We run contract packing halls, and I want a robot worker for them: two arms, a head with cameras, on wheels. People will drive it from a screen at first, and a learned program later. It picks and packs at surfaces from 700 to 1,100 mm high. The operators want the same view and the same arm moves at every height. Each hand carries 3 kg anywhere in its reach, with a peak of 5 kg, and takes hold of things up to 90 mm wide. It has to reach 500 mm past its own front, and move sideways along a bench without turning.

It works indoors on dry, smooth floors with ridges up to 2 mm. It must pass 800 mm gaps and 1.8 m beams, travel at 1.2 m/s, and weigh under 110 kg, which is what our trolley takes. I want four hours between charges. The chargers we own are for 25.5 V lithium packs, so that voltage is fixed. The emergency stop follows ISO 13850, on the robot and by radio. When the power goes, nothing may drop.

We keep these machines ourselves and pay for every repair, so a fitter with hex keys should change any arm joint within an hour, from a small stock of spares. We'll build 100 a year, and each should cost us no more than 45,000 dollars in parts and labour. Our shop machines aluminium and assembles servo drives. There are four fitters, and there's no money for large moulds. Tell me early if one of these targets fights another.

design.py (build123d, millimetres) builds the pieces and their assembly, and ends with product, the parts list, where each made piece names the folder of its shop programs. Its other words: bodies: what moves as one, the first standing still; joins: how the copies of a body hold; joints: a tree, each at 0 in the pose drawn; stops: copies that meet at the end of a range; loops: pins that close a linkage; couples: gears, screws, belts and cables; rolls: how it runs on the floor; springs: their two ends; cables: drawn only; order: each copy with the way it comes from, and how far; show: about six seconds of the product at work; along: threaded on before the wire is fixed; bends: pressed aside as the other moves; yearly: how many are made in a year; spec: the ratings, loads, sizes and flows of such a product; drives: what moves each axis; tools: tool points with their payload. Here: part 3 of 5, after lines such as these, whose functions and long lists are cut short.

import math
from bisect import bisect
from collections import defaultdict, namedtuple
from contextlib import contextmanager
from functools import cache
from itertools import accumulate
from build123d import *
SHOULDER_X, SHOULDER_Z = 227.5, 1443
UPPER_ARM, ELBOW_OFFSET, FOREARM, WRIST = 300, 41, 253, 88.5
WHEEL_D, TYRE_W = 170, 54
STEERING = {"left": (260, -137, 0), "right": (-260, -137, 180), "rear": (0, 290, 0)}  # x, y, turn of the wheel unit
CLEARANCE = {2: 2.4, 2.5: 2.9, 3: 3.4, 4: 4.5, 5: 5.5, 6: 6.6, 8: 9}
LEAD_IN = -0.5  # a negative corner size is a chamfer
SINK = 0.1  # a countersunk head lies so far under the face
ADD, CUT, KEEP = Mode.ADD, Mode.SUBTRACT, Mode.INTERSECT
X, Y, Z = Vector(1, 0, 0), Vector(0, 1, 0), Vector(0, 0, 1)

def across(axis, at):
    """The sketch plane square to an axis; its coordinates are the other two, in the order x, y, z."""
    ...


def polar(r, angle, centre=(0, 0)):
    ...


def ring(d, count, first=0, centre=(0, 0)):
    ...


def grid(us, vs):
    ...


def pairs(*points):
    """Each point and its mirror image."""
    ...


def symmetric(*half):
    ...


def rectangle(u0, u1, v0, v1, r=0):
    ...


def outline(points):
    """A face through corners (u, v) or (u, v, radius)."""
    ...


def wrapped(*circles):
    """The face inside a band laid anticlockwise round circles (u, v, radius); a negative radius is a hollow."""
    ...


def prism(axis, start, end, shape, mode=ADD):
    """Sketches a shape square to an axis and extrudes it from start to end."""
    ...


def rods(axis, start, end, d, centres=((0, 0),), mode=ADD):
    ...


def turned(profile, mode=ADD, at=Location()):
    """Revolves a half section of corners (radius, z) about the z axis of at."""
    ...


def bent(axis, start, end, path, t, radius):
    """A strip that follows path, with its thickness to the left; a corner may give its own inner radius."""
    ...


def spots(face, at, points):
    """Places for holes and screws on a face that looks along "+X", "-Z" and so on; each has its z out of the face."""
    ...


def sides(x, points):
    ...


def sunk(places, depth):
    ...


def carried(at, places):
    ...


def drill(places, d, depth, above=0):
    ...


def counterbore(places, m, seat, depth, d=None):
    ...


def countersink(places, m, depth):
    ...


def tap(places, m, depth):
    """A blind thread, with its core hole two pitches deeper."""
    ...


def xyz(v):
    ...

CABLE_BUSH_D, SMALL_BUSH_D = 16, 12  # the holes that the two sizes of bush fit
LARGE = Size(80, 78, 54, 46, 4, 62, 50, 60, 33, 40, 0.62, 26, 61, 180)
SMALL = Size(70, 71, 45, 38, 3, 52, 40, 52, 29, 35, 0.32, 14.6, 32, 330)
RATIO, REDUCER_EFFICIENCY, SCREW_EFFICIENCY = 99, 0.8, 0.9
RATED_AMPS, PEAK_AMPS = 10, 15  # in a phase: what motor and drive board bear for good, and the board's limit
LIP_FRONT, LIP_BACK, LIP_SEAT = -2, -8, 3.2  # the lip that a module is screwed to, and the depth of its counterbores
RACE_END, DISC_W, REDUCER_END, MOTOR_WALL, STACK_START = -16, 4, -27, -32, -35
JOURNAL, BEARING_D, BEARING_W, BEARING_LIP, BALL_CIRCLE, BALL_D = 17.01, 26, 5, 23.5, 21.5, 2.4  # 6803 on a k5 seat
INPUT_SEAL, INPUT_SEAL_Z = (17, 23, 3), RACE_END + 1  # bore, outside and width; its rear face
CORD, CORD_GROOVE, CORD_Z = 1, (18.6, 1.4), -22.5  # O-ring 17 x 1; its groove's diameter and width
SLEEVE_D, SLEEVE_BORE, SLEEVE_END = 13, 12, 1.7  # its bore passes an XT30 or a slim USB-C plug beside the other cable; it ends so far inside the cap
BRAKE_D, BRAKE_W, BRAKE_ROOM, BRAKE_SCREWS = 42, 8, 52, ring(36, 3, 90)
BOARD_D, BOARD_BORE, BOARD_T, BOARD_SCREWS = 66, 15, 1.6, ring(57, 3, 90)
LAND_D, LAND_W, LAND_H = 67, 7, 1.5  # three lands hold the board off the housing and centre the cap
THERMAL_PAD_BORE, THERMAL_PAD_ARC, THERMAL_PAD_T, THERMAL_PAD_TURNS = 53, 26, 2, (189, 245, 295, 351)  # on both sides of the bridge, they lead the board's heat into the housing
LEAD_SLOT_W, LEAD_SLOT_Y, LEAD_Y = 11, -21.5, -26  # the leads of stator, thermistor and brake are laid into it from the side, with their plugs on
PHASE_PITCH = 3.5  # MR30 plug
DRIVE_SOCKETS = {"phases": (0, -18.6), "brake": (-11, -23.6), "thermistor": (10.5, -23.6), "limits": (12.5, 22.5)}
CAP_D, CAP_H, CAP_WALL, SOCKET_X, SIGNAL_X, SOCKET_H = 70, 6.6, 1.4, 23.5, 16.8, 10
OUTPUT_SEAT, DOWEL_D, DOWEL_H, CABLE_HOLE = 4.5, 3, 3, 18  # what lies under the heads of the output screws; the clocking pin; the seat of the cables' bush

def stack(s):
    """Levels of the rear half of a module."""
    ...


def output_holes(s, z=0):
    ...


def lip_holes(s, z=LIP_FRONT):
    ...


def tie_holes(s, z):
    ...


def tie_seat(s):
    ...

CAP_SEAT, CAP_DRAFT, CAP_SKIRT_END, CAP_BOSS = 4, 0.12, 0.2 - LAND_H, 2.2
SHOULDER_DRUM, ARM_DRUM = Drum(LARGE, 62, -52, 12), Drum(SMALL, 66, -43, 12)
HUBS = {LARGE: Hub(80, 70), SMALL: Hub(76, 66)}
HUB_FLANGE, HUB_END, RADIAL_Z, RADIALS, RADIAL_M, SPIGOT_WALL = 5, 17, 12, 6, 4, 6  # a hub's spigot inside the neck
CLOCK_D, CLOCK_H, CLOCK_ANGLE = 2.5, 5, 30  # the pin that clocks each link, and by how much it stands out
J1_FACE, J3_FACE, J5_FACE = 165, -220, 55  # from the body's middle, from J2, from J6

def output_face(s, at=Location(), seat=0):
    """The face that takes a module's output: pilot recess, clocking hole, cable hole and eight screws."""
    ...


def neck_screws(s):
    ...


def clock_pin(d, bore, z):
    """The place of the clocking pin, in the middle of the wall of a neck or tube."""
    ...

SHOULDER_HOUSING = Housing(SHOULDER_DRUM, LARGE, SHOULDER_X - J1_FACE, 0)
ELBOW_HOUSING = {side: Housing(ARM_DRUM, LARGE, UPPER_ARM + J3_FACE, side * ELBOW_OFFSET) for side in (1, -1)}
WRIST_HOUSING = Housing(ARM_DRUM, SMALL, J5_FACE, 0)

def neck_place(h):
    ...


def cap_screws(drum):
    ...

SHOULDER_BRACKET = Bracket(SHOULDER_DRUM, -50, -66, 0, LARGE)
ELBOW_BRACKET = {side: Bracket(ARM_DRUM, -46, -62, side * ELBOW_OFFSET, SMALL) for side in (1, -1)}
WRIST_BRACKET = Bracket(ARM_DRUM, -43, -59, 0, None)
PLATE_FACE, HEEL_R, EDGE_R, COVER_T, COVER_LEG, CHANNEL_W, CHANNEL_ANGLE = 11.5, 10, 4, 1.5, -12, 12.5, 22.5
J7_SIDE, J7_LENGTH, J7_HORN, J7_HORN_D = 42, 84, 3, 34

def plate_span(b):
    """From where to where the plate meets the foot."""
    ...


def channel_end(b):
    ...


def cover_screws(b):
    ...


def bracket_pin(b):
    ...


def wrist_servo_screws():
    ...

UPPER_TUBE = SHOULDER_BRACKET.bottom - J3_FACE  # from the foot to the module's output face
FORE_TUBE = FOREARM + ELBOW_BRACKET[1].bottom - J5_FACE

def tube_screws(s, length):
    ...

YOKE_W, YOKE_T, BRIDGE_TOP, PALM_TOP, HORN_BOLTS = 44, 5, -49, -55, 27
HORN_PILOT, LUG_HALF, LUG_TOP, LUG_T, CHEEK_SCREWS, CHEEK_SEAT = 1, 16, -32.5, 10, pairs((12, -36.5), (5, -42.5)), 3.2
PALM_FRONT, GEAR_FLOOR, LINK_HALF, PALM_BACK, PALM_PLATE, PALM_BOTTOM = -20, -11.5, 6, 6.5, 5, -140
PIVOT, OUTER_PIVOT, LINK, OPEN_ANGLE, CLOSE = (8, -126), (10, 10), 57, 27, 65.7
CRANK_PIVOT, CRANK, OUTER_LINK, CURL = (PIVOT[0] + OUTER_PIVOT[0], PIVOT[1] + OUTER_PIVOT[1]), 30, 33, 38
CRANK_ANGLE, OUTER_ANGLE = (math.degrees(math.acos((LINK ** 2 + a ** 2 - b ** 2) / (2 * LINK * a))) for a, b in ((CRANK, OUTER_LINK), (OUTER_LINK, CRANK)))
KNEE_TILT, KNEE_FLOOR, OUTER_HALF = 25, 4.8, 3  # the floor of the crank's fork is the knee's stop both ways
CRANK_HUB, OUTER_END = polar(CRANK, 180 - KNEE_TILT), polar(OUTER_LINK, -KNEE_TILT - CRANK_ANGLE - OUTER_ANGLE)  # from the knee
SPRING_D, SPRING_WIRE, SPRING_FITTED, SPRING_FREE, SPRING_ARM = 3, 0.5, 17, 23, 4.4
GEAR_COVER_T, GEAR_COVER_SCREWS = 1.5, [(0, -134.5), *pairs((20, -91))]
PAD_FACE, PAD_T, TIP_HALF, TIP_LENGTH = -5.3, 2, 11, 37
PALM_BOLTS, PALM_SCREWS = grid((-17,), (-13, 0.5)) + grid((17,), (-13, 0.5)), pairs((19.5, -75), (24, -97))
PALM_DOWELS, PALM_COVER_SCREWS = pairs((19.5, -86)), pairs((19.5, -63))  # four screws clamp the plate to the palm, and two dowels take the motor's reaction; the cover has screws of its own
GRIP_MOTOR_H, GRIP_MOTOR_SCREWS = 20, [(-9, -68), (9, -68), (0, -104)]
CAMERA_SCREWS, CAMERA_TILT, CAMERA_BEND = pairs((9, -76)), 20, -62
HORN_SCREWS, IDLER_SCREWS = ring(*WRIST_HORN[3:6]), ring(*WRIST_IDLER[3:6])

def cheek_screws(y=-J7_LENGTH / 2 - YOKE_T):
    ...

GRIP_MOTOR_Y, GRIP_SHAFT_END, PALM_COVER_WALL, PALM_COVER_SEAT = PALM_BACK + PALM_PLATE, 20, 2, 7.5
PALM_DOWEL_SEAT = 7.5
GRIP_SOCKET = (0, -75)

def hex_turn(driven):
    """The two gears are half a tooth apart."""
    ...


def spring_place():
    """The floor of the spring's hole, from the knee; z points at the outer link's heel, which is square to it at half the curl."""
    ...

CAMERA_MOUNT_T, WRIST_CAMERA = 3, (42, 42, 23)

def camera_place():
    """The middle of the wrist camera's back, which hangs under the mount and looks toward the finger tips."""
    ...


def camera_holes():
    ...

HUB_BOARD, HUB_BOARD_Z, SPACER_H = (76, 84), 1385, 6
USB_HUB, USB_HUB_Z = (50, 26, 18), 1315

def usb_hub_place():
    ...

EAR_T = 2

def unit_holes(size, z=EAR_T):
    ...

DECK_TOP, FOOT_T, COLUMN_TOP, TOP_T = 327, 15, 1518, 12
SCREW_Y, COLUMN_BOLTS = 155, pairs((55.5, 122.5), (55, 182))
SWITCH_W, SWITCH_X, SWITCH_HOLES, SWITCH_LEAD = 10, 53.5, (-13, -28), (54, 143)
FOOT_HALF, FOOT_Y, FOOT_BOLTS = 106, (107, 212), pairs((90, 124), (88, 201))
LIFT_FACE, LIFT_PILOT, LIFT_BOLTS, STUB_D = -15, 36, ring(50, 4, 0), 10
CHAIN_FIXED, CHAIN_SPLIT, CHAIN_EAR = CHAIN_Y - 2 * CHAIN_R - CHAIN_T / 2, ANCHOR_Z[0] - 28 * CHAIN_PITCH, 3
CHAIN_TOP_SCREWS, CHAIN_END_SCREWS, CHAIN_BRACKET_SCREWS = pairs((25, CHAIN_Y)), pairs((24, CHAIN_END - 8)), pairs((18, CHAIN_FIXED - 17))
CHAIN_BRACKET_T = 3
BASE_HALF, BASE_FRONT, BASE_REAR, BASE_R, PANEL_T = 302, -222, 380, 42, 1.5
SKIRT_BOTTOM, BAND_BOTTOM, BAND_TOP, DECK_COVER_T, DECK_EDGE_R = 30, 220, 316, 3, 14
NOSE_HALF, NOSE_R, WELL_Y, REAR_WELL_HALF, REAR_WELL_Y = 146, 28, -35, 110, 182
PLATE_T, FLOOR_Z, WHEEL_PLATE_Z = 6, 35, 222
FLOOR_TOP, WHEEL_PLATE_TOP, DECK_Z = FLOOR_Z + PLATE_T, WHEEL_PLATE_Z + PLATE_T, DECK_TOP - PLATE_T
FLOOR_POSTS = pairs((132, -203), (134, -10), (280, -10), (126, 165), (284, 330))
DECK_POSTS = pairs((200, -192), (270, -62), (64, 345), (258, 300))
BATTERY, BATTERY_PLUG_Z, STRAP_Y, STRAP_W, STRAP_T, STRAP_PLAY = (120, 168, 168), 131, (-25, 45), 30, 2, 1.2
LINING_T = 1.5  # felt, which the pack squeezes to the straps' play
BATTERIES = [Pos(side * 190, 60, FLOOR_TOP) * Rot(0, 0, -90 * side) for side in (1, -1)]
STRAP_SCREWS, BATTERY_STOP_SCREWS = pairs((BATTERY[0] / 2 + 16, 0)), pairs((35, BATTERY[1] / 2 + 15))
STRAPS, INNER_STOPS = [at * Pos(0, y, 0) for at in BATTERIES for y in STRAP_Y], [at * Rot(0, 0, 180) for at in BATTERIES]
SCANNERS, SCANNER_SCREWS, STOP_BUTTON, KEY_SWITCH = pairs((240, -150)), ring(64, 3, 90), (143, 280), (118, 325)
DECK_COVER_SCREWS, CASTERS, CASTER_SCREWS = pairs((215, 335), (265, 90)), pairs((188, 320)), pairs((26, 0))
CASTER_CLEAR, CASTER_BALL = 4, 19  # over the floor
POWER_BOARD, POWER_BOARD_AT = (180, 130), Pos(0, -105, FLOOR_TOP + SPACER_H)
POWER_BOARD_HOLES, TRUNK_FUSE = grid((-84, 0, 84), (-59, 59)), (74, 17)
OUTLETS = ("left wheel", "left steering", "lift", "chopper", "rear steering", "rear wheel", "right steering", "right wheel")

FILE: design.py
POWER_SOCKETS = {"motor": (28, 0), "second motor": (48, 0), "battery": (-74, 44), "left minus": (33, 48), "right minus": (13, 48), "trunk plus": (74, 37), "trunk minus": (53, 48), "charge": (-40, 46), "key": (-40, 33),
                 "converter": (-26, 33), "relay": (13, 33), "precharge": (-80, 9), "bus in": (34, 22), "bus out": (14, 22), **{name: (66.5 - 19 * k, -34) for k, name in enumerate(OUTLETS)}}
COMPUTER, CONVERTER, CONTACTOR, RECEIVER, IMU, WHEEL_DRIVER = (110, 110, 72), (90, 60, 32), (46, 42, 56), (50, 36, 22), (30, 26, 12), (76, 54, 26)
BUS_ADAPTER, MAIN_FUSE, SAFETY_RELAY, CHOPPER = (48, 18, 15), (50, 24, 24), (80, 45, 40), (90, 40, 30)
FLOOR_UNITS = {piece: (size, [Pos(x, y, FLOOR_TOP) * Rot(0, 0, turn) for x, y in centres]) for piece, size, turn, centres in (
    ("Computer", COMPUTER, 0, [(-205, 235)]), ("Converter", CONVERTER, 0, [(-205, 345)]), ("Main fuse", MAIN_FUSE, 90, pairs((64, 80))), ("Contactor", CONTACTOR, 90, [(116, -72), (116, -146)]),
    ("Safety relay", SAFETY_RELAY, 0, [(210, 185)]), ("Stop receiver", RECEIVER, 0, [(210, 236)]), ("Brake chopper", CHOPPER, 0, [(0, -197)]), ("Inertial unit", IMU, 0, [(-40, -15)]), ("Bus adapter", BUS_ADAPTER, 0, [(45, -15)]))}
WHEEL_DRIVERS = {"left": Pos(150, -137, WHEEL_PLATE_TOP), "right": Pos(-150, -137, WHEEL_PLATE_TOP) * Rot(0, 0, 180), "rear": Pos(-125, 290, WHEEL_PLATE_TOP)}
CHARGE_SOCKET = (200, 272)
FLOOR_LINE, BAND_LINE = FLOOR_Z + PLATE_T / 2, WHEEL_PLATE_Z + PLATE_T / 2


# Panel screws, on the outside of each panel: into the edge of the floor plate, and of the wheel plate
FRONT_PANEL_SCREWS = (spots("-Y", BASE_FRONT, grid((-114, -96, 0, 96, 114), (FLOOR_LINE,))) + sides(NOSE_HALF, [(-50, FLOOR_LINE)]),
                      spots("-Y", BASE_FRONT, [(0, BAND_LINE)]) + sides(BASE_HALF, [(-55, BAND_LINE)]))
SKIRT_SCREWS = tuple(sides(BASE_HALF, [(y, z) for y in (10, 300)]) + spots("+Y", BASE_REAR, pairs((135, z))) for z in (FLOOR_LINE, BAND_LINE))
WELL_WALL_HALF, WELL_WALL_X = 76, 223
WELL_WALL_SCREWS = spots("-Y", WELL_Y - PANEL_T, grid((-55, 0, 55), (FLOOR_LINE,)))
REAR_WELL_SCREWS = spots("-X", REAR_WELL_HALF - PANEL_T, grid((215, 350), (FLOOR_LINE,))) + spots("+X", PANEL_T - REAR_WELL_HALF, grid((215, 350), (FLOOR_LINE,)))


def well_wall_screws():
    return [p for x in (WELL_WALL_X, -WELL_WALL_X) for p in carried(Pos(x, 0, 0), WELL_WALL_SCREWS)]


def base_shape(inset):
    return rectangle(inset - BASE_HALF, BASE_HALF - inset, BASE_FRONT + inset, BASE_REAR - inset, BASE_R - inset)


def steering_place(name):
    x, y, turn = STEERING[name]
    return Pos(x, y, WHEEL_PLATE_Z + LIP_FRONT) * Rot(0, 0, turn) * Rot(180, 0, 0)


def battery_screws(z):
    """Those of the straps and inner stops, and those of the outer stops."""
    holes = lambda ats, points: [p for at in ats for p in carried(at, spots("+Z", z, points))]
    return holes(STRAPS, STRAP_SCREWS) + holes(INNER_STOPS, BATTERY_STOP_SCREWS), holes(BATTERIES, BATTERY_STOP_SCREWS)


def caster_screws():
    return [p for x, y in CASTERS for p in carried(Pos(x, y, 0), spots("-Z", FLOOR_Z, CASTER_SCREWS))]


@cache
def make_floor_plate():
    half, nose, rear = BASE_HALF - PANEL_T, NOSE_HALF - PANEL_T, BASE_REAR - PANEL_T
    with BuildPart() as plate:
        prism("Z", FLOOR_Z, FLOOR_TOP, symmetric((nose, BASE_FRONT + PANEL_T, NOSE_R - PANEL_T), (nose, WELL_Y), (half, WELL_Y), (half, rear, BASE_R - PANEL_T), (REAR_WELL_HALF, rear), (REAR_WELL_HALF, REAR_WELL_Y, 3)))
        for x, y, _ in (at.position for at in BATTERIES):  # closed by the packs
            prism("Z", FLOOR_Z, FLOOR_TOP, rectangle(x - 69, x + 69, y - 45, y + 45, 15), CUT)
        (l, w, _), (at,) = FLOOR_UNITS["Computer"]  # closed by the computer, which gives its heat off through it
        extrude(at * outline(rectangle(8 - l / 2, l / 2 - 8, 8 - w / 2, w / 2 - 8, 10)), amount=PLATE_T, dir=-Z, mode=CUT)
        with BuildSketch(across("Z", FLOOR_Z)):  # air inlet
            with Locations((0, 120)):
                with GridLocations(16, 0, 7, 1):
                    SlotOverall(96, 8, rotation=90)
        extrude(amount=PLATE_T, mode=CUT)
        countersink(spots("-Z", FLOOR_Z, FLOOR_POSTS), 6, PLATE_T)
        drill([p for group in battery_screws(0) for p in group], 5, PLATE_T)
        drill(caster_screws(), 4, PLATE_T)
        drill([p for size, ats in FLOOR_UNITS.values() for at in ats for p in carried(at, unit_holes(size, 0))] + carried(POWER_BOARD_AT, spots("+Z", -SPACER_H, POWER_BOARD_HOLES)), 3, PLATE_T)
        tap(sunk(FRONT_PANEL_SCREWS[0] + SKIRT_SCREWS[0] + well_wall_screws() + REAR_WELL_SCREWS, PANEL_T), 3, 7.5)
    return plate.part


@cache
def make_wheel_plate(seat=SMALL.spigot + 0.06):
    with BuildPart() as plate:
        prism("Z", WHEEL_PLATE_Z, WHEEL_PLATE_TOP, base_shape(PANEL_T))
        windows = [rectangle(-85, 85, -185, -45, 20), rectangle(-66, 66, 5, 172, 15), rectangle(110, 230, 275, 350, 20)]
        windows += [rectangle(side * u0, side * u1, v0, v1, 20) for side in (1, -1) for u0, u1, v0, v1 in ((112, 272, 8, 145), (150, 272, 175, 250))]
        for window in windows:
            prism("Z", WHEEL_PLATE_Z, WHEEL_PLATE_TOP, window, CUT)
        rods("Z", WHEEL_PLATE_Z, WHEEL_PLATE_TOP, CLEARANCE[6], FLOOR_POSTS, CUT)
        rods("Z", WHEEL_PLATE_Z, WHEEL_PLATE_TOP, CLEARANCE[8], FOOT_BOLTS, CUT)
        for name in STEERING:
            drill([steering_place(name) * Pos(0, 0, LIP_FRONT)], seat, PLATE_T)
            counterbore(carried(steering_place(name), lip_holes(SMALL)), 3, LIP_SEAT, PLATE_T)
        countersink(spots("-Z", WHEEL_PLATE_Z, DECK_POSTS), 6, PLATE_T)
        drill([p for at in WHEEL_DRIVERS.values() for p in carried(at, unit_holes(WHEEL_DRIVER, 0))], 3, PLATE_T)
        tap(sunk(FRONT_PANEL_SCREWS[1] + SKIRT_SCREWS[1], PANEL_T), 3, 7.5)
    return plate.part


def scanner_screws(z):
    return [p for x, y in SCANNERS for p in carried(Pos(x, y, 0), spots("+Z", z, SCANNER_SCREWS))]


@cache
def make_deck_plate():
    with BuildPart() as plate:
        prism("Z", DECK_Z, DECK_TOP, base_shape(DECK_EDGE_R + 1))
        windows = [rectangle(-185, 185, -175, -20, 25), rectangle(-62, 62, CHAIN_FIXED + 2, 92, 6), rectangle(-225, 85, 240, 322, 25)]
        for window in windows + [rectangle(side * 128, side * 252, 0, 220, 25) for side in (1, -1)] + [rectangle(-22, 22, CHAIN_FIXED - 2, 125, 2)]:
            prism("Z", DECK_Z, DECK_TOP, window, CUT)
        for d, points in ((LARGE.d + 2, [(0, SCREW_Y)]), (22.3, [STOP_BUTTON, KEY_SWITCH]), (CABLE_BUSH_D, [*SCANNERS, SWITCH_LEAD]), (CLEARANCE[8], FOOT_BOLTS), (3, DECK_COVER_SCREWS + CHAIN_BRACKET_SCREWS)):
            rods("Z", DECK_Z, DECK_TOP, d, points, CUT)
        countersink(spots("+Z", DECK_TOP, DECK_POSTS), 6, PLATE_T)
        drill(scanner_screws(DECK_TOP), 3, PLATE_T)
    return plate.part


@cache
def make_post(d, length, m):
    with BuildPart() as post:
        rods("Z", 0, length, d)
        tap(spots("-Z", 0, [(0, 0)]) + spots("+Z", length, [(0, 0)]), m, 2.5 * m)
    return post.part


@cache
def deck_cover_form(wall):
    """The outside of the deck cover, or with wall its inside."""
    with BuildPart() as form:
        prism("Z", BAND_TOP - 10, DECK_TOP + DECK_COVER_T - wall, base_shape(wall))
        fillet(form.edges().group_by(Axis.Z)[-1], DECK_EDGE_R - wall)
    return form.part


@cache
def make_deck_cover():
    top = DECK_TOP + DECK_COVER_T
    with BuildPart() as cover:
        add(deck_cover_form(0))
        add(deck_cover_form(DECK_COVER_T), mode=CUT)
        prism("Z", BAND_TOP - 10, BAND_TOP + 0.5, base_shape(-5), CUT)
        prism("Z", DECK_TOP, top, symmetric((36, CHAIN_FIXED - 26, 6), (70, 42, 8), (FOOT_HALF + 1, 100, 8), (FOOT_HALF + 1, FOOT_Y[1] + 1, 7)), CUT)
        for d, points in ((40, [STOP_BUTTON]), (30, [KEY_SWITCH]), (16, SCANNERS), (4.5, DECK_COVER_SCREWS)):
            rods("Z", DECK_TOP, top, d, points, CUT)
        drill(scanner_screws(top), 4.5, DECK_COVER_T)
    return cover.part


@cache
def make_front_panel():
    with BuildPart() as panel:
        bent("Z", BAND_BOTTOM, BAND_TOP, symmetric((BASE_HALF, BASE_FRONT), (BASE_HALF, WELL_Y - 0.5))[2:] + symmetric((BASE_HALF, BASE_FRONT), (BASE_HALF, WELL_Y - 0.5))[:2], PANEL_T, BASE_R - PANEL_T)
        bent("Z", SKIRT_BOTTOM, BAND_BOTTOM - 2, [(-NOSE_HALF, WELL_Y - PANEL_T - 0.5), (-NOSE_HALF, BASE_FRONT), (NOSE_HALF, BASE_FRONT), (NOSE_HALF, WELL_Y - PANEL_T - 0.5)], PANEL_T, NOSE_R - PANEL_T)
        prism("Y", BASE_FRONT, BASE_FRONT + PANEL_T, rectangle(NOSE_R + 2 - NOSE_HALF, NOSE_HALF - NOSE_R - 2, BAND_BOTTOM - 2, BAND_BOTTOM))
        drill(FRONT_PANEL_SCREWS[0] + FRONT_PANEL_SCREWS[1], CLEARANCE[3], PANEL_T)
    return panel.part


@cache
def make_rear_skirt():
    with BuildPart() as skirt:
        bent("Z", SKIRT_BOTTOM, BAND_TOP, [(BASE_HALF, WELL_Y), (BASE_HALF, BASE_REAR), (-BASE_HALF, BASE_REAR), (-BASE_HALF, WELL_Y)], PANEL_T, BASE_R - PANEL_T)
        prism("Y", BASE_REAR - PANEL_T, BASE_REAR, rectangle(-REAR_WELL_HALF + PANEL_T, REAR_WELL_HALF - PANEL_T, 0, BAND_BOTTOM - 2, 15), CUT)
        rods("Y", BASE_REAR - PANEL_T, BASE_REAR, 22.3, [CHARGE_SOCKET], CUT)
        with BuildSketch(across("Y", BASE_REAR)):  # vents
            with Locations((-185, 130), (185, 130), (-185, 272)):
                with GridLocations(0, 12, 1, 5):
                    SlotOverall(90, 5)
        extrude(amount=PANEL_T, mode=CUT)
        drill(SKIRT_SCREWS[0] + SKIRT_SCREWS[1], CLEARANCE[3], PANEL_T)
    return skirt.part


@cache
def make_well_wall():
    with BuildPart() as wall:
        bent("X", -WELL_WALL_HALF, WELL_WALL_HALF, [(WELL_Y, SKIRT_BOTTOM), (WELL_Y, WHEEL_PLATE_Z - PANEL_T), (WELL_Y + 13, WHEEL_PLATE_Z - PANEL_T)], PANEL_T, 2)
        drill(WELL_WALL_SCREWS, CLEARANCE[3], PANEL_T)
    return wall.part


@cache
def make_rear_well(side):
    path = [(side * 0.25, REAR_WELL_Y), (side * REAR_WELL_HALF, REAR_WELL_Y), (side * REAR_WELL_HALF, BASE_REAR - PANEL_T - 0.5)]
    with BuildPart() as well:  # half of the rear wheel's well
        bent("Z", SKIRT_BOTTOM, WHEEL_PLATE_Z - 1, path[::side], PANEL_T, 2)
        drill(REAR_WELL_SCREWS, CLEARANCE[3], PANEL_T)
    return well.part


@cache
def make_battery():
    w, l, h = BATTERY
    with BuildPart() as battery:
        prism("Z", 0, h, rectangle(-w / 2, w / 2, -l / 2, l / 2, 8))
        fillet(battery.edges().group_by(Axis.Z)[-1], 4)
        prism("Y", -l / 2, -l / 2 - 12, rectangle(-18, 18, BATTERY_PLUG_Z - 9, BATTERY_PLUG_Z + 9, 3))  # its plug
    return battery.part


@cache
def make_battery_strap():
    x, top = BATTERY[0] / 2 + STRAP_PLAY, BATTERY[2] + STRAP_PLAY
    with BuildPart() as strap:
        bent("Y", -STRAP_W / 2, STRAP_W / 2, [(-x - 22, 0), (-x, 0), (-x, top), (x, top), (x, 0), (x + 22, 0)], STRAP_T, 2)
        rods("Z", 0, STRAP_T, CLEARANCE[5], STRAP_SCREWS, CUT)
    return strap.part


@cache
def make_strap_lining():
    x, top = BATTERY[0] / 2 + STRAP_PLAY - LINING_T, BATTERY[2] + STRAP_PLAY - LINING_T
    with BuildPart() as lining:
        bent("Y", 1 - STRAP_W / 2, STRAP_W / 2 - 1, [(-x, 10), (-x, top), (x, top), (x, 10)], LINING_T, 2 - LINING_T)
    return lining.part


@cache
def make_battery_stop():
    y = BATTERY[1] / 2
    with BuildPart() as stop:
        bent("X", -50, 50, [(y, 25), (y, 0), (y + 25, 0)], STRAP_T, 2)
        with BuildSketch():
            with Locations(*BATTERY_STOP_SCREWS):
                SlotOverall(CLEARANCE[5] + 4, CLEARANCE[5], rotation=90)
        extrude(amount=STRAP_T, mode=CUT)
    return stop.part


SCANNER_FLANGE = 2


@cache
def make_scanner():
    with BuildPart() as scanner:
        turned([(0, 0), (37, 0), (37, SCANNER_FLANGE, 1), (27, SCANNER_FLANGE, 2), (17.5, 41, 10), (0, 41)])
        for angle in range(30, 360, 120):  # three ribs carry its top past the window
            with BuildSketch(Plane.XZ.rotated((0, 0, angle))) as rib:
                add(outline([(0, SCANNER_FLANGE), (33, SCANNER_FLANGE), (18, 36, 4), (0, 36)]))
            extrude(rib.sketch, amount=4, both=True)
        rods("Z", 0, SCANNER_FLANGE, CLEARANCE[3], SCANNER_SCREWS, CUT)
    return scanner.part


@cache
def make_switch(head_d, head_h, depth):
    """A 22 mm panel switch; the panel's face is z = 0."""
    with BuildPart() as switch:
        turned([(0, head_h), (head_d / 2, head_h, 3), (head_d / 2, head_h / 2, 1), (13, head_h / 2 - 1), (13.5, 0), (11, 0), (11, -PLATE_T - 8), (10, -PLATE_T - 8), (10, -depth), (0, -depth)])
    return switch.part


@cache
def make_thin_nut(d, flats, height):
    with BuildPart() as nut:
        prism("Z", 0, -height, ring(flats / math.cos(math.pi / 6), 6))
        rods("Z", 0, -height, d, mode=CUT)
    return nut.part


@cache
def make_charge_socket():
    with BuildPart() as socket:
        turned([(0, -8), (8, -8), (8, 1.5), (14, 1.5, 1), (14, 0), (11, 0), (11, -14), (10, -14), (10, -25), (0, -25)])
    return socket.part


def caster_centre():
    return CASTER_CLEAR + CASTER_BALL / 2 - FLOOR_Z


@cache
def make_caster():
    with BuildPart() as caster:
        turned([(0, 0), (21, 0), (21, -9, 3), (10.5, caster_centre() - 3, 1), (0, caster_centre() - 3)])
        for x, y in CASTER_SCREWS:
            prism("Z", 0, -EAR_T, wrapped((x, y, 6), (0, 0, 21)))
        rods("Z", 0, -EAR_T, CLEARANCE[4], CASTER_SCREWS, CUT)
        with Locations((0, 0, caster_centre())):
            Sphere(CASTER_BALL / 2, mode=CUT)
    return caster.part


@cache
def make_caster_ball():
    with BuildPart() as ball:
        Sphere(CASTER_BALL / 2)
    return ball.part


# ---------------------------------------------------------------- wheel units, in the frame of the steering module: z points down, x outward
STEER_FACE = WHEEL_PLATE_Z + LIP_FRONT
AXLE_Z, STEER_PLATE_T, LEG_X, LEG_HALF, AXLE_FLATS, AXLE_D = STEER_FACE - WHEEL_D / 2, 10, (-74, -39), 22, 12, 16
LEG_MIDDLE, LEG_CABLE_Z, LEG_HOLES, CLAMP_H = sum(LEG_X) / 2, 32, (27.5, 105), 18
AXLE_NUT = (12, 19, 5)  # thread, across flats and high; it draws the axle's shoulder against the leg
FLATS_END, AXLE_END = LEG_X[0] + 2, LEG_X[0] - AXLE_NUT[2] - 1
LEG_BOLTS, CLAMP_BOLTS = grid((LEG_MIDDLE - 9, LEG_MIDDLE + 9), (-14, 14)), [(LEG_MIDDLE, y) for y in (-14.5, 14.5)]


@cache
def make_steering_plate():
    with BuildPart() as plate:
        prism("Z", -1, STEER_PLATE_T, wrapped((0, 0, 36), (LEG_X[0] + 3, LEG_HALF - 3, 3), (LEG_X[0] + 3, 3 - LEG_HALF, 3)))
        output_face(SMALL, seat=STEER_PLATE_T - OUTPUT_SEAT)
        counterbore(spots("-Z", -1, LEG_BOLTS), 5, 5.5, STEER_PLATE_T + 1)
    return plate.part


@cache
def make_wheel_leg():
    end = AXLE_Z - 0.5
    with BuildPart() as leg:
        prism("Z", STEER_PLATE_T, end, rectangle(*LEG_X, -LEG_HALF, LEG_HALF, 2))
        prism("X", *LEG_X, rectangle(-AXLE_FLATS / 2 - 0.03, AXLE_FLATS / 2 + 0.03, AXLE_Z - AXLE_D / 2, end), CUT)
        for x in (LEG_MIDDLE - 8, LEG_MIDDLE + 8):
            for way in (1, -1):
                prism("Y", way * LEG_HALF, way * (LEG_HALF - 12), rectangle(x - 3.25, x + 3.25, 55, 101, 3.25), CUT)
        for face, way in (("+Y", 1), ("-Y", -1)):
            tap(spots(face, way * LEG_HALF, [(LEG_MIDDLE, z) for z in LEG_HOLES]), 3, 6)
            prism("Y", way * LEG_HALF, way * (LEG_HALF - 2.5), rectangle(LEG_MIDDLE - 7, LEG_MIDDLE + 7, 115, 122, 3.25), CUT)
        rods("X", *LEG_X, CABLE_BUSH_D, [(0, LEG_CABLE_Z)], CUT)
        tap(spots("-Z", STEER_PLATE_T, LEG_BOLTS), 5, 13)
        tap(spots("+Z", end, CLAMP_BOLTS), 6, 15)
    return leg.part


@cache
def make_axle_clamp():
    with BuildPart() as clamp:
        prism("Y", -LEG_HALF, LEG_HALF, [(LEG_X[0], AXLE_Z + 0.5), (LEG_X[1], AXLE_Z + 0.5), (LEG_X[1], AXLE_Z + CLAMP_H, 9), (LEG_X[0], AXLE_Z + CLAMP_H, 9)])
        prism("X", *LEG_X, rectangle(-AXLE_FLATS / 2 - 0.03, AXLE_FLATS / 2 + 0.03, AXLE_Z, AXLE_Z + AXLE_D / 2), CUT)
        counterbore(spots("+Z", AXLE_Z + CLAMP_H, CLAMP_BOLTS), 6, 5, CLAMP_H)
    return clamp.part


@cache
def make_wheel_stator():
    with BuildPart() as stator:  # along z, outward, with its axle
        turned([(0, AXLE_END), (AXLE_NUT[0] / 2, AXLE_END, LEAD_IN), (AXLE_NUT[0] / 2, LEG_X[1]), (10, LEG_X[1]), (10, -3), (36, -3), (36, -15), (54, -15), (54, 15), (36, 15), (36, 3), (10, 3), (10, 27), (0, 27)])
        prism("Z", FLATS_END, LEG_X[1], rectangle(-AXLE_D / 2, AXLE_D / 2, -AXLE_FLATS / 2, AXLE_FLATS / 2))
    return stator.part


@cache
def make_wheel_brake():
    with BuildPart() as brake:  # on the stator's web; its springs clamp the disc on the hub when the current goes
        turned([(17, 3), (35, 3), (35, 19, LEAD_IN), (17, 19), (17, 17.4), (33.5, 17.4), (33.5, 15), (17, 15)])
    return brake.part


RIM_D = 128


@cache
def make_wheel_hub():
    rim, side = RIM_D / 2, TYRE_W / 2 - 3
    with BuildPart() as hub:
        turned([(10.03, -30), (24, -30), (rim, -side, 1), (rim, side, 1), (44, 38, 12), (0, 38), (0, 27.05), (10.03, 27.05), (10.03, 3.05), (16, 3.05), (16, 20), (54.6, 20), (54.6, -20), (16, -20), (16, -3.05), (10.03, -3.05)])
    return hub.part


@cache
def make_tyre():
    side = TYRE_W / 2 - 3
    with BuildPart() as tyre:
        turned([(RIM_D / 2, -side), (WHEEL_D / 2, -side, 20), (WHEEL_D / 2, side, 20), (RIM_D / 2, side)])
    return tyre.part


# ---------------------------------------------------------------- putting it together
places, bodies = defaultdict(list), {"base": []}
joins, joints, stops, couples, loops, springs, bends, drives, tools, cables, order = ([] for _ in range(11))
benches = [order]
HOME = Location()


def frame(origin, z, x):
    return Plane(origin, x_dir=x, z_dir=z).location


def point(at, x=0, y=0, z=0):
    return (at * Pos(x, y, z)).position


def way(at, v=Z):
    return point(at, *v) - at.position


def copy_of(piece, at, on):
    places[piece].append(at)
    name = f"{piece}-{len(places[piece])}"
    bodies.setdefault(on, []).append(name)
    return name


def step(names, source, travel):
    benches[-1].append({"put": list(names), **({"from": xyz(source), "travel": travel} if source and benches[-1] else {})})
    return names


def put(piece, at, on, source=None, travel=60):
    return step([copy_of(piece, at, on)], source, travel)[0]

def put_all(piece, ats, on, source, travel=60):
    return step([copy_of(piece, at, on) for at in ats], source, travel)


@contextmanager
def aside(name, source, travel):
    """What is put inside is built as a group, which then comes from source."""
    benches.append([])
    yield
    order.append({"group": name, "steps": benches.pop()})
    step(["@" + name], source, travel)


def screws(kind, m, length, ats, on):
    """Screws whose heads bear at ats; those that point one way go in at one step."""
    piece, alike = f"{kind} screw {'ST' if kind == 'Tapping' else 'M'}{m}x{length}", defaultdict(list)
    for at in sunk(ats, SINK * (kind == "Flat")):
        alike[tuple(xyz(way(at)))].append(at)
    for source, group in alike.items():
        put_all(piece, group, on, Vector(source), length + 20)


def hinge(name, on, moves, at, axis, limits=None, **more):
    joints.append({"name": name, "type": "hinge", "on": on, "moves": moves, "at": xyz(at), "axis": xyz(axis), **({"range": list(limits)} if limits else {}), **more})


def drive(name, by, rated, peak, speed, brake=False):
    drives.append({"joint": name, "by": by, "rated": rated, "peak": peak, "speed": speed, "brake": brake})


def cable(d, *route, finish="black rubber"):
    """A cable through corners (body, point), each rounded to three diameters, or (body, point, radius)."""
    p = [Vector(corner[1]) for corner in route]
    heads = [(b - a).normalized() for a, b in zip(p, p[1:])]
    through = [[route[0][0], p[0], heads[0]]]
    for (on, _, *radius), q, a, b in zip(route[1:], p[1:], heads, heads[1:]):
        run = max([3 * d, *radius]) * math.tan(math.radians(a.get_angle(b)) / 2)
        through += [[on, q - a * run, a], [on, q + b * run, b]] if run > 1.2 else [[on, q, (a + b).normalized()]]
    through.append([route[-1][0], p[-1], heads[-1]])
    kept = [t for t, before in zip(through, [None] + through) if not before or (t[1] - before[1]).length > 1]
    cables.append({"d": d, "finish": finish, "through": [[on, xyz(q), xyz(head)] for on, q, head in kept]})


def on(name, at, *points):
    return [(name, point(at, *p)) for p in points]


def drive_socket(s, name, height=4):
    """The mouth of a socket on the drive board, which lies face down in the module."""
    x, y = DRIVE_SOCKETS[name]
    return -x, y, stack(s).rim - BOARD_T - height


def motor(s, at, fixed, rotor, shaft):
    """Motor, brake and encoder of a module, from the motor housing back."""
    z, rear, tag = stack(s), -way(at), f" {s.d}"
    housing = put("Motor housing" + tag, at, fixed)

    def bearing(level, source):
        place = at * Pos(0, 0, level)
        return step([copy_of("Rotor bearing inner", place, rotor), copy_of("Rotor bearing outer", place, fixed)], source, 40)

    inner, outer = bearing(MOTOR_WALL, rear)
    spindle = put(shaft, at, rotor, rear, 80)
    stator, magnets = step([copy_of("Stator" + tag, at, fixed), copy_of("Rotor magnets" + tag, at * Pos(0, 0, z.stack_end), rotor)], rear, 45)
    rear_inner, _ = bearing(z.plate - BEARING_W, rear)
    put("Wave washer", at * Pos(0, 0, z.plate - BEARING_W), fixed, rear, 25)
    put("Brake housing" + tag, at, fixed, rear, 25)
    brake_at = at * Pos(0, 0, z.floor)
    kind = "Brake" if s is LARGE else "Small brake"
    brake, disc = step([copy_of(kind, brake_at, fixed), copy_of(kind + " disc", brake_at, rotor)], rear, 25)
    screws("Cap", 2.5, 12, carried(brake_at, spots("-Z", -BRAKE_W, BRAKE_SCREWS)), fixed)
    encoder = put("Encoder ring", at * Pos(0, 0, z.shaft_end), rotor, rear, 15)
    joins.extend([[outer, housing, "press"], [inner, spindle, "press"], [stator, housing, "glue"], [magnets, spindle, "glue"],
                  [rear_inner, spindle, "press"], [disc, spindle, "press"], [encoder, spindle, "glue"]])

    def lead(d, start, x, plug, height, colour):
        """Along the slot, through the board's notch, and over into its socket."""
        top = plug[2] - height
        cable(d, *on(fixed, at, *start, (x, LEAD_Y - 1.5, z.floor - BRAKE_W), (x, LEAD_Y - 1.5, top), (*plug[:2], top), plug), finish=f"{colour} plastic")

    coils = -s.stator / 2 + 3
    for k, colour in zip((-1, 0, 1), ("red", "yellow", "black")):
        x, y, mouth = drive_socket(s, "phases", SOCKET_H)
        lead(1.5, [(2 * k, max(coils, LEAD_Y), z.stack_end - 2.5), (2 * k, max(coils, LEAD_Y), z.joint)], 2 * k, (x + PHASE_PITCH * k, y, mouth), 5, colour)
    lead(1, [(-4.2, max(coils, LEAD_Y), z.stack_end), (-4.2, max(coils, LEAD_Y), z.joint)], -4.2, drive_socket(s, "thermistor"), 6, "white")
    lead(1.2, [(4.2, 0.4 - BRAKE_D / 2, z.floor - 4), (4.2, LEAD_Y - 1.5, z.floor - 4)], 4.2, drive_socket(s, "brake"), 6, "blue")
    return stator, magnets, spindle


def close_module(s, at, fixed):
    rear, lid = -way(at), at * Pos(0, 0, stack(s).rim) * Rot(0, 180, 0)
    screws("Cap", 3, s.tie, carried(at, tie_holes(s, tie_seat(s))), fixed)
    housing, pads = f"Brake housing {s.d}", [lid * Pos(0, 0, -LAND_H) * Rot(0, 0, turn) for turn in THERMAL_PAD_TURNS]
    joins.extend([pad, f"{housing}-{len(places[housing])}", "glue"] for pad in put_all("Thermal pad", pads, fixed, rear, 20))
    put("Drive board", lid, fixed, rear, 20)
    put("Module cap", lid, fixed, rear, 20)
    screws("Cap", 2.5, 10, carried(lid, spots("+Z", CAP_SEAT, BOARD_SCREWS)), fixed)


def module(name, s, at, out, fixed, moving, limits, axis, travel=100):
    """A joint module, put into its seat from the rear; at places its fixed half and out its output."""
    rotor, tag = name + " rotor", f" {s.d}"
    with aside(name + " module", -way(at), travel):
        stator, magnets, spindle = motor(s, at, fixed, rotor, "Rotor shaft" + tag)
        race, discs = Pos(0, 0, RACE_END), [Pos(0, 0, RACE_END - k * (DISC_W + 0.5)) for k in (1, 2)]
        output, eccentric, *_ = step([copy_of("Reducer output" + tag, out, moving), copy_of("Eccentric" + tag, at, rotor), copy_of("Reducer case" + tag, at, fixed),
                                      copy_of("Crossed roller outer" + tag, at * race, fixed), copy_of("Crossed roller inner" + tag, at * race, moving),
                                      copy_of("Lip seal" + tag, at * Pos(0, 0, -7.5), fixed), copy_of("Input seal" + tag, at * Pos(0, 0, INPUT_SEAL_Z), moving),
                                      copy_of("Shaft O-ring" + tag, at * Pos(0, 0, CORD_Z), rotor), *(copy_of("Cycloid disc" + tag, out * disc, moving) for disc in discs)], way(at), 30)
        sleeve = put("Cable sleeve" + tag, at * Pos(0, 0, SLEEVE_END - s.length), moving, -way(at), 80)
        close_module(s, at, fixed)
    screws("Cap", 3, 8, carried(at, sunk(lip_holes(s), LIP_SEAT)), fixed)
    joins.append([sleeve, output, "glue"])
    hinge(name, fixed, moving, at.position, axis, limits)
    hinge(rotor, fixed, rotor, at.position, axis)
    couples.append({"follows": rotor, "drive": name, "ratio": -RATIO, "between": [eccentric, output], "unit": True})
    per_amp = s.torque / RATED_AMPS * RATIO * REDUCER_EFFICIENCY
    drive(name, [stator, magnets], min(s.rated, per_amp * RATED_AMPS), min(s.peak, per_amp * PEAK_AMPS), s.speed, True)


def fasten_output(s, out, piece, moving):
    """The screws of a piece on a module's output, and the bush in its cable hole."""
    screws("Cap", s.screw, 10, carried(out, output_holes(s, OUTPUT_SEAT)), moving)
    joins.append([put("Output bush", out, moving, way(out), 20), f"{piece}-{len(places[piece])}", "press"])


BUS_D, USB_D, POWER_D = 4, 3, 5.5
# Behind each arm module both cables lie in loose coils, laid at the middle of the joint's range, which wind and unwind with it.
# Radius, first angle, eighths of a turn, height behind the sockets and rise an eighth, for the bus cable and for the camera lead
Coil = namedtuple("Coil", "radius first eighths height rise")
TWIST_COILS = {True: Coil(33, 235, 8, 12.3, 1), False: Coil(33, 60, 8, 36, -1)}
DRUM_COILS = {True: Coil(28, 235, 18, 19, 0.65), False: Coil(21, 90, 22, 16, 0.55)}  # one inside the other, under the drum's cap


def socket(s, side, rise=0):
    """The mouth of one of a module's two bus sockets, or a point behind it."""
    return side * SOCKET_X, 0, stack(s).rim - BOARD_T - SOCKET_H - rise


def through_sleeve(s, at, out, fixed, lane, bus, coil):
    """From behind a module through a coil to a point behind its sleeve; the bus starts at the second socket. lane: where it lies in the sleeve."""
    inside = (at.inverse() * out * Pos(*lane, 0)).position
    corners = [socket(s, -1), socket(s, -1, coil.height)] if bus else []
    corners += [(*polar(coil.radius, coil.first + 45 * k), socket(s, 1, coil.height + coil.rise * k)[2]) for k in range(coil.eighths + 1)]
    return on(fixed, at, *corners, (inside.X, inside.Y, corners[-1][2]))


def arm(side):
    name = "left" if side > 0 else "right"
    title, out = name.capitalize(), X * side
    shoulder, upper, elbow, fore, wrist, roll, hand = (f"{name} {link}" for link in ("shoulder", "upper arm", "elbow", "forearm", "wrist", "wrist bracket", "hand"))
    centre = Vector(side * SHOULDER_X, 0, SHOULDER_Z)
    at_elbow, at_wrist = centre + (0, -ELBOW_OFFSET, -UPPER_ARM), centre + (0, 0, -UPPER_ARM - FOREARM)
    out1, out2 = j1_frames(side)[1], frame(centre - Y * SHOULDER_DRUM.front, -Y, X)
    out3, out4 = frame(centre + Z * J3_FACE, -Z, Y * side), frame(at_elbow + out * ARM_DRUM.front, out, Y * side)
    out5, out6 = frame(at_wrist + Z * J5_FACE, -Z, Y * side), frame(at_wrist + out * ARM_DRUM.front, out, Y * side)
    at3, at5 = frame(out3.position, -Z, -X), frame(out5.position, -Z, -Y)
    usb = on("torso", usb_hub_place(), (side * 14, 0, USB_HUB[2]), (side * 14, 0, 60))

    def twist_and_pitch(h, piece, cap, previous, at, out_a, link, out_b, joint, moving, limits, axis):
        """The hub on a twisting module, the housing on the hub, and the module in its drum."""
        s, drum, place = h.size, h.drum, out_a * neck_place(h).inverse()
        hub = put(f"Output hub {s.d}", out_a, link, way(out_a), 20)
        joins.append([put("Clocking pin", out_a * clock_pin(*HUBS[s], HUB_FLANGE - CLOCK_H)[0], link, way(out_a), 20), hub, "press"])
        fasten_output(s, out_a, f"Output hub {s.d}", link)
        put(piece, place, link, way(out_a), 30)
        screws("Flat", RADIAL_M, 12, carried(out_a, neck_screws(s)), link)
        inlet = math.copysign(1, h.offset or 1)
        at_b = place * Pos(0, 0, drum.front) * Rot(0, 0, 90 - 90 * inlet)
        module(joint, drum.size, at_b, out_b, link, moving, limits, axis, 130)
        put(cap, place * Pos(0, 0, drum.rear), link, -way(place), 20)
        screws("Flat", 3, 6, carried(place, cap_screws(drum)), link)
        behind, over = drum.front + socket(drum.size, 1, 14)[2], drum.size.d / 2 + 4.5
        for bus, x in ((True, 1.7), (False, -2.2)):
            lane = (out_a.inverse() * at * Pos(x, 0, 0)).position + Y * 2
            near = h.offset + lane.X
            if h.offset:
                route = [(near, 64, 2), (0.63 * h.offset + lane.X, 34, -16)]
            else:
                route = [(near, over, lane.Y), (lane.X + 4 * bus, over, max(behind, -27))]
            corners = through_sleeve(s, at, out_a, previous, (lane.X, lane.Y), bus, TWIST_COILS[bus]) + on(link, place, *route)
            if bus:
                cable(BUS_D, *corners, *on(link, at_b, socket(drum.size, 1, 14), socket(drum.size, 1)))
            else:
                usb.extend(corners)
        return at_b

    def bracket(b, piece, previous, at, out_b, link):
        """The bracket's screws and cover, and the two cables as far as its foot."""
        s, end = b.drum.size, Vector(*channel_end(b))
        fasten_output(s, out_b, piece, link)
        put(piece + " cover", out_b, link, way(out_b), 30)
        screws("Button", 3, 6, carried(out_b, sunk(cover_screws(b), -COVER_T)), link)
        down, routes = end.normalized(), []
        beside = Z.cross(down) * math.copysign(1, way(out_b.inverse() * at, X).dot(Z.cross(down)) or 1)
        for bus, lane in ((True, beside * 1.7 - down * 2.7), (False, beside * -2.2 - down * 2)):
            x, y = end.X + beside.X * (1.7 if bus else -2.2), end.Y - 1.8 * bus
            coil = DRUM_COILS[bus] if bus or b.offset >= 0 else DRUM_COILS[bus]._replace(first=DRUM_COILS[bus].first + 180)  # the camera lead starts on the neck's side
            routes.append(through_sleeve(s, at, out_b, previous, (lane.X, lane.Y), bus, coil) + on(link, out_b, (lane.X, lane.Y, 8.5), (x, y, 8.5), (x, y, -b.drum.front + 2 * (not b.next))))
        return routes

    def tube(b, piece, previous, at_b, out_b, link, tube_piece, length, joint, at, out_c, moving):
        place = frame(out_c.position, -Z, way(out_b, X))
        with aside(link + " bracket", way(out_b), 30):
            foot = put(piece, out_b, link)
            joins.append([put("Clocking pin", out_b * sunk(bracket_pin(b), CLOCK_H)[0], link, -Z, 25), foot, "press"])
            with aside(joint + " tube", -Z, 30):
                put(tube_piece, place, link)
                module(joint, b.next, at, out_c, link, moving, (-180, 180), Z, length + 20)
            screws("Flat", RADIAL_M, 12, carried(place, tube_screws(b.next, length)), link)
        bus, camera = bracket(b, piece, previous, at_b, out_b, link)
        cable(BUS_D, *bus, *on(link, at, socket(b.next, 1, 15), socket(b.next, 1)))
        usb.extend(camera + on(link, out_b, (channel_end(b)[0], b.bottom - 14, -b.drum.front)))

    at2 = twist_and_pitch(SHOULDER_HOUSING, "Shoulder housing", "Shoulder cap", "torso", j1_frames(side)[0], out1, shoulder, out2, f"{name} shoulder roll", upper, (-10, 180), -Y * side)
    tube(SHOULDER_BRACKET, "Shoulder bracket", shoulder, at2, out2, upper, "Upper arm tube", UPPER_TUBE, f"{name} arm twist", at3, out3, elbow)
    at4 = twist_and_pitch(ELBOW_HOUSING[side], f"{title} elbow housing", "Drum cap", upper, at3, out3, elbow, out4, f"{name} elbow bend", fore, (-168, 62), X)
    tube(ELBOW_BRACKET[side], f"{title} elbow bracket", elbow, at4, out4, fore, "Forearm tube", FORE_TUBE, f"{name} forearm twist", at5, out5, wrist)
    at6 = twist_and_pitch(WRIST_HOUSING, "Wrist housing", "Drum cap", fore, at5, out5, wrist, out6, f"{name} wrist pitch", roll, (-90, 90), X)
    j7 = Pos(at_wrist - Z * WRIST)
    with aside(roll, out, 30):
        cable_bushes(put("Wrist bracket", out6, roll), carried(j7, spots("-Y", plate_span(WRIST_BRACKET)[0], [(side * 2, WRIST + channel_end(WRIST_BRACKET)[1])])), roll, "Small cable bush")
        case, horn, _ = step([copy_of("Wrist servo", j7, roll), copy_of("Wrist horn", j7 * frame((0, -J7_LENGTH / 2, 0), -Y, X), hand), copy_of("Wrist idler", j7 * frame((0, J7_LENGTH / 2, 0), Y, X), hand)], -Z, 30)
        screws("Cap", 3, 16, carried(out6, sunk(wrist_servo_screws(), 13)), roll)
    bus, camera = bracket(WRIST_BRACKET, "Wrist bracket", wrist, at6, out6, roll)
    cable(BUS_D, *bus, (roll, Vector(bus[-1][1].X, bus[-1][1].Y, j7.position.Z + J7_SIDE / 2)))
    hinge(f"{name} wrist roll", roll, hand, j7.position, Y * side, (-90, 104))
    drive(f"{name} wrist roll", [case, horn], 5.1, 7.5, 175)
    gripper(name, hand, j7)
    cable(USB_D, *usb, *camera, *on(roll, j7, (side * 2, -62, WRIST + channel_end(WRIST_BRACKET)[1])), *on(hand, j7, (0, -62, -30), (0, -92, -62), (0, -92, -92)), *on(hand, j7 * camera_place(), (0, -WRIST_CAMERA[1] / 2, -WRIST_CAMERA[2] / 2)))
    cable(USB_D, *on(hand, j7, (0, J7_LENGTH / 2 - 9, 0), (0, 58, 0), (0, 58, GRIP_SOCKET[1]), (0, GRIP_MOTOR_Y + GRIP_MOTOR_H, GRIP_SOCKET[1])))


def finger(name, hand, at, axis, palm):
    """One finger, whose plane is at: x outward, y up. Gives the place of its crank's hub."""
    link, knee, tip_body = (f"{name} {part}" for part in ("link", "knee", "tip"))
    link_at, hub_at = at * Pos(*PIVOT) * Rot(0, 0, -OPEN_ANGLE), at * Pos(*CRANK_PIVOT) * Rot(0, 0, CRANK_ANGLE - OPEN_ANGLE)
    tip_at, knee_at = at * Pos(*polar(LINK, -OPEN_ANGLE, PIVOT)), hub_at * Pos(CRANK, 0) * Rot(0, 0, KNEE_TILT)
    spring_at = knee_at * spring_place()

    def bushed(piece, place, moving, centres, levels):
        copy = put(piece, place, moving)
        for z in levels:
            joins.extend([bush, copy, "press"] for bush in put_all("Pin bush", [place * Pos(*centre, z) for centre in centres], moving, way(place) * (1 if z == 0 else -1), 15))
        return copy

    joins.append([put("Palm pin", Pos(0, GEAR_FLOOR, 0) * frame(link_at.position, Y, X), hand, Y, 40), palm, "press"])
    with aside(tip_body, Y, 45):
        tip = put("Finger tip", tip_at, tip_body)
        joins.append([put("Finger pad", tip_at * frame((PAD_FACE, 0, 0), X, -Z), tip_body, -way(at, X), 10), tip, "glue"])
        with aside(link, Z, 40):
            bushed("Inner link", link_at, link, [(0, 0), (LINK, 0)], (0, -LINK_HALF))
        with aside(knee, Z, 40):
            crank = put("Finger crank", knee_at, name)
            spring = put("Knee spring", spring_at, name, way(spring_at), 25)
            with aside(knee + " link", way(knee_at, X), 20):
                outer = bushed("Outer link", knee_at, knee, [(0, 0), OUTER_END], (-OUTER_HALF,))
            joins.append([put("Knee pin", knee_at * Pos(0, 0, -LINK_HALF), name, Y, 20), crank, "press"])
        joins.extend([pin, tip, "press"] for pin in put_all("Tip pin", [tip_at * Pos(u, v, -TIP_HALF) for u, v in ((0, 0), OUTER_PIVOT)], tip_body, Y, 30))
    straight = {hand.replace("hand", which): 0 for which in ("gripper knee", "second finger knee")}
    hinge(name, hand, name, hub_at.position, axis, (0, CLOSE), after=straight)  # until the finger meets something, its spring keeps the knee straight
    hinge(knee, name, knee, knee_at.position, -axis, (0, CURL), after={name.replace("second finger", "gripper"): 45})
    hinge(link, hand, link, link_at.position, axis)
    hinge(tip_body, link, tip_body, tip_at.position, axis)
    loops.append({"between": [knee, tip_body], "at": xyz(point(tip_at, *OUTER_PIVOT)), "axis": xyz(axis)})
    stops.extend({"joint": knee, "at": angle, "between": [outer, crank]} for angle in (0, CURL))
    springs.append({"copy": spring, "from": [name, xyz(spring_at.position)], "to": [knee, xyz(point(spring_at, z=SPRING_FITTED))]})
    return frame(hub_at.position, Y, way(hub_at, X))


def gripper(name, hand, at):
    first, second = f"{name} gripper", f"{name} second finger"
    with aside(hand, -Z, 90):
        palm = put("Palm", at, hand)
        joins.extend([bush, palm, "press"] for bush in put_all("Front bush", carried(at, spots("+Y", GEAR_FLOOR, pairs(CRANK_PIVOT))), hand, Y, 30))
        joins.extend([pin, palm, "press"] for pin in put_all("Palm dowel", carried(at, sunk(spots("+Y", PALM_BACK, PALM_DOWELS), PALM_DOWEL_SEAT)), hand, Y, 20))
        hubs = finger(first, hand, at * frame((0, 0, 0), -Y, X), Y, palm), finger(second, hand, at * frame((0, 0, 0), Y, -X), -Y, palm)
        gears = [put("Driving gear", hubs[0], first, -Y, 50), put("Following gear", hubs[1] * Rot(0, 0, -hex_turn(False)), second, -Y, 50)]
        put("Gear cover", at, hand, -Y, 20)
        screws("Button", 3, 8, carried(at, spots("-Y", PALM_FRONT - GEAR_COVER_T, GEAR_COVER_SCREWS)), hand)
        with aside(hand + " drive", Y, 30):
            plate = put("Palm plate", at, hand)
            joins.extend([bush, plate, "press"] for bush in put_all("Rear bush", carried(at, spots("+Y", PALM_BACK, pairs(CRANK_PIVOT))), hand, Y, 15))
            by = step([copy_of("Grip motor", at, hand), copy_of("Grip motor output", hubs[0] * Pos(0, 0, GRIP_MOTOR_Y), first)], Y, 20)
            screws("Flat", 3, 10, carried(at, spots("-Y", PALM_BACK, GRIP_MOTOR_SCREWS)), hand)
        screws("Cap", 3, 12, carried(at, spots("+Y", GRIP_MOTOR_Y, PALM_SCREWS)), hand)
        put("Palm cover", at, hand, Y, 30)
        screws("Cap", 3, 12, carried(at, spots("+Y", GRIP_MOTOR_Y + PALM_COVER_SEAT, PALM_COVER_SCREWS)), hand)
        put("Camera mount", at, hand, -Y, 20)
        screws("Button", 3, 8, carried(at, spots("-Y", PALM_FRONT - CAMERA_MOUNT_T, CAMERA_SCREWS)), hand)
        put("Wrist camera", at * camera_place(), hand, way(camera_place(), -Y), 50)
        screws("Button", 3, 8, carried(at * camera_place(), sunk(camera_holes(), -CAMERA_MOUNT_T)), hand)
        cable_bushes(put("Wrist yoke", at, hand, Z, 20), carried(at, spots("+Y", J7_LENGTH / 2 + YOKE_T, [(0, 0)])), hand, "Small cable bush")
        screws("Cap", 4, 12, carried(at, spots("+Z", BRIDGE_TOP, PALM_BOLTS)), hand)
    put("Wrist cheek", at, hand, -Y, 20)
    screws("Cap", 3, 10, carried(at, sunk(cheek_screws(), CHEEK_SEAT)), hand)
    face = J7_LENGTH / 2 + YOKE_T - 2.5
    screws("Cap", 2.5, 8, carried(at, spots("-Y", -face, HORN_SCREWS) + spots("+Y", face, IDLER_SCREWS)), hand)
    couples.append({"follows": second, "drive": first, "ratio": 1, "between": gears[::-1]})
    drive(first, by, 9, 19, 38)
    tools.append({"on": palm, "at": xyz(point(at, 0, 0, PIVOT[1] - LINK - 20)), "payload_kg": 3})


def j1_frames(side):
    origin = (side * J1_FACE, 0, SHOULDER_Z)
    return frame(origin, X * side, -Z), frame(origin, X * side, Z * side)


def board_on_spacers(piece, at, holes, fixed):
    put_all("Spacer", [at * Pos(x, y, -SPACER_H) for x, y in holes], fixed, way(at), 15)
    put(piece, at, fixed, way(at), 30)
    screws("Cap", 3, 12, carried(at, spots("+Z", BOARD_T, holes)), fixed)


def unit(piece, size, at, fixed):
    put(piece, at, fixed, way(at), 30)
    screws("Cap", 3, 8, carried(at, unit_holes(size)), fixed)


def cable_bushes(piece, ats, fixed, bush="Cable bush"):
    joins.extend([put(bush, at, fixed, way(at), 12), piece, "press"] for at in ats)


def wheel_unit(name):
    at, fork, wheel = steering_place(name), f"{name} fork", f"{name} wheel"
    module(f"{name} steering", SMALL, at * Rot(0, 0, 180), at, "base", fork, (-90, 90), Z, 30)
    with aside(fork, -Z, 20):
        cable_bushes(put("Wheel leg", at, fork), carried(at, spots("-X", LEG_X[0], [(0, LEG_CABLE_Z)]) + spots("+X", LEG_X[1], [(0, LEG_CABLE_Z)])), fork)
        put("Steering plate", at, fork, Z, 20)
        screws("Cap", 5, 16, carried(at, spots("-Z", 4.5, LEG_BOLTS)), fork)
    fasten_output(SMALL, at, "Steering plate", fork)
    axle = at * frame((0, 0, AXLE_Z), X, Z)
    stator, hub, *_ = step([copy_of("Wheel stator", axle, fork), copy_of("Wheel hub", axle, wheel), copy_of("Tyre", axle, wheel),
                            copy_of("Wheel brake", axle, fork), copy_of("Wheel brake disc", axle * Pos(0, 0, 15.2), wheel)], -Z, 100)
    put("Axle clamp", at, fork, -Z, 30)
    screws("Cap", 6, 25, carried(at, spots("+Z", AXLE_Z + CLAMP_H - 5, CLAMP_BOLTS)), fork)
    put("Axle nut", axle * Pos(0, 0, LEG_X[0]), fork, -way(axle), 15)
    hinge(wheel, fork, wheel, axle.position, X)
    drive(wheel, [stator, hub], 6, 16, round(math.degrees(1500 / (WHEEL_D / 2))), True)
    driver = WHEEL_DRIVERS[name]
    unit("Wheel driver", WHEEL_DRIVER, driver, "base")
    x, top = AXLE_END - 15, -SMALL.length - 20
    cable(5, *on(fork, at, (AXLE_END, 0, AXLE_Z), (x, 0, AXLE_Z), (x, 0, LEG_CABLE_Z), (0, 0, LEG_CABLE_Z)), *on("base", at, (0, 0, top), (-20, 28, top)),
          *on("base", driver, (25, -20, 62), (25, -20, WHEEL_DRIVER[2])))

def base():
    put("Floor plate", HOME, "base")
    put_all("Floor post", [Pos(x, y, FLOOR_TOP) for x, y in FLOOR_POSTS], "base", Z, 20)
    screws("Flat", 6, 16, spots("-Z", FLOOR_Z, FLOOR_POSTS), "base")
    for x, y in CASTERS:  # they clear the floor, and catch the robot if it leans back or aside
        step([copy_of("Tip-over caster", Pos(x, y, FLOOR_Z), "base"), copy_of("Caster ball", Pos(x, y, FLOOR_Z + caster_centre()), "base")], -Z, 20)
    screws("Button", 4, 6, sunk(caster_screws(), -EAR_T), "base")
    first, last = battery_screws(STRAP_T)
    for k, at in enumerate(STRAPS):
        with aside(f"strap {k + 1}", Z, 200):
            strap = put("Battery strap", at, "base")
            joins.append([put("Strap lining", at, "base", -Z, 180), strap, "glue"])
    put_all("Battery stop", INNER_STOPS, "base", Z, 30)
    screws("Cap", 5, 8, first, "base")
    for at in BATTERIES:
        put("Battery", at, "base", way(at, Y), 220)
    put_all("Battery stop", BATTERIES, "base", Z, 30)
    screws("Cap", 5, 8, last, "base")
    for piece, (size, ats) in FLOOR_UNITS.items():
        for at in ats:
            unit(piece, size, at, "base")
    board_on_spacers("Power board", POWER_BOARD_AT, POWER_BOARD_HOLES, "base")
    put_all("Well wall", [Pos(x, 0, 0) for x in (WELL_WALL_X, -WELL_WALL_X)], "base", -Y, 30)
    for piece in ("Left rear well", "Right rear well"):
        put(piece, HOME, "base", Z, 200)
    screws("Button", 3, 8, well_wall_screws() + REAR_WELL_SCREWS, "base")
    with aside("wheel plate", Z, 230):
        put("Wheel plate", HOME, "base")
        put_all("Deck post", [Pos(x, y, WHEEL_PLATE_TOP) for x, y in DECK_POSTS], "base", Z, 20)
        screws("Flat", 6, 16, spots("-Z", WHEEL_PLATE_Z, DECK_POSTS), "base")
        put_all("Column post", [Pos(x, y, WHEEL_PLATE_TOP) for x, y in FOOT_BOLTS], "base", Z, 20)
        screws("Cap", 8, 20, spots("-Z", WHEEL_PLATE_Z, FOOT_BOLTS), "base")
        for name in STEERING:
            wheel_unit(name)
    screws("Cap", 6, 16, spots("+Z", WHEEL_PLATE_TOP, FLOOR_POSTS), "base")
    with aside("deck", Z, 70):
        cable_bushes(put("Deck plate", HOME, "base"), spots("-Z", DECK_Z, [*SCANNERS, SWITCH_LEAD]), "base")
        for piece, (x, y) in (("Stop button", STOP_BUTTON), ("Key switch", KEY_SWITCH)):
            put(piece, Pos(x, y, DECK_TOP), "base", Z, 60)
            put("Panel nut", Pos(x, y, DECK_Z), "base", -Z, 60)
        put("Chain bracket", HOME, "base", Z, 20)
        screws("Cap", 3, 8, spots("+Z", DECK_TOP + CHAIN_BRACKET_T, CHAIN_BRACKET_SCREWS), "base")
    screws("Flat", 6, 16, spots("+Z", DECK_TOP, DECK_POSTS), "base")
    put("Front panel", HOME, "base", -Y, 220)
    with aside("skirt", Y, 450):
        put("Rear skirt", HOME, "base")
        put("Charge socket", spots("+Y", BASE_REAR, [CHARGE_SOCKET])[0], "base", Y, 40)
        put("Panel nut", spots("+Y", BASE_REAR - PANEL_T, [CHARGE_SOCKET])[0], "base", -Y, 40)
    screws("Button", 3, 8, [p for group in FRONT_PANEL_SCREWS + SKIRT_SCREWS for p in group], "base")
    top = DECK_TOP + DECK_COVER_T
    put("Deck cover", HOME, "base", Z, 70)
    screws("Button", 3, 8, spots("+Z", top, DECK_COVER_SCREWS), "base")
    put_all("Scanner", [Pos(x, y, top) for x, y in SCANNERS], "base", Z, 20)
    screws("Button", 3, 10, scanner_screws(top + SCANNER_FLANGE), "base")


def lift_place():
    return Pos(0, SCREW_Y, DECK_TOP - LIFT_FACE)
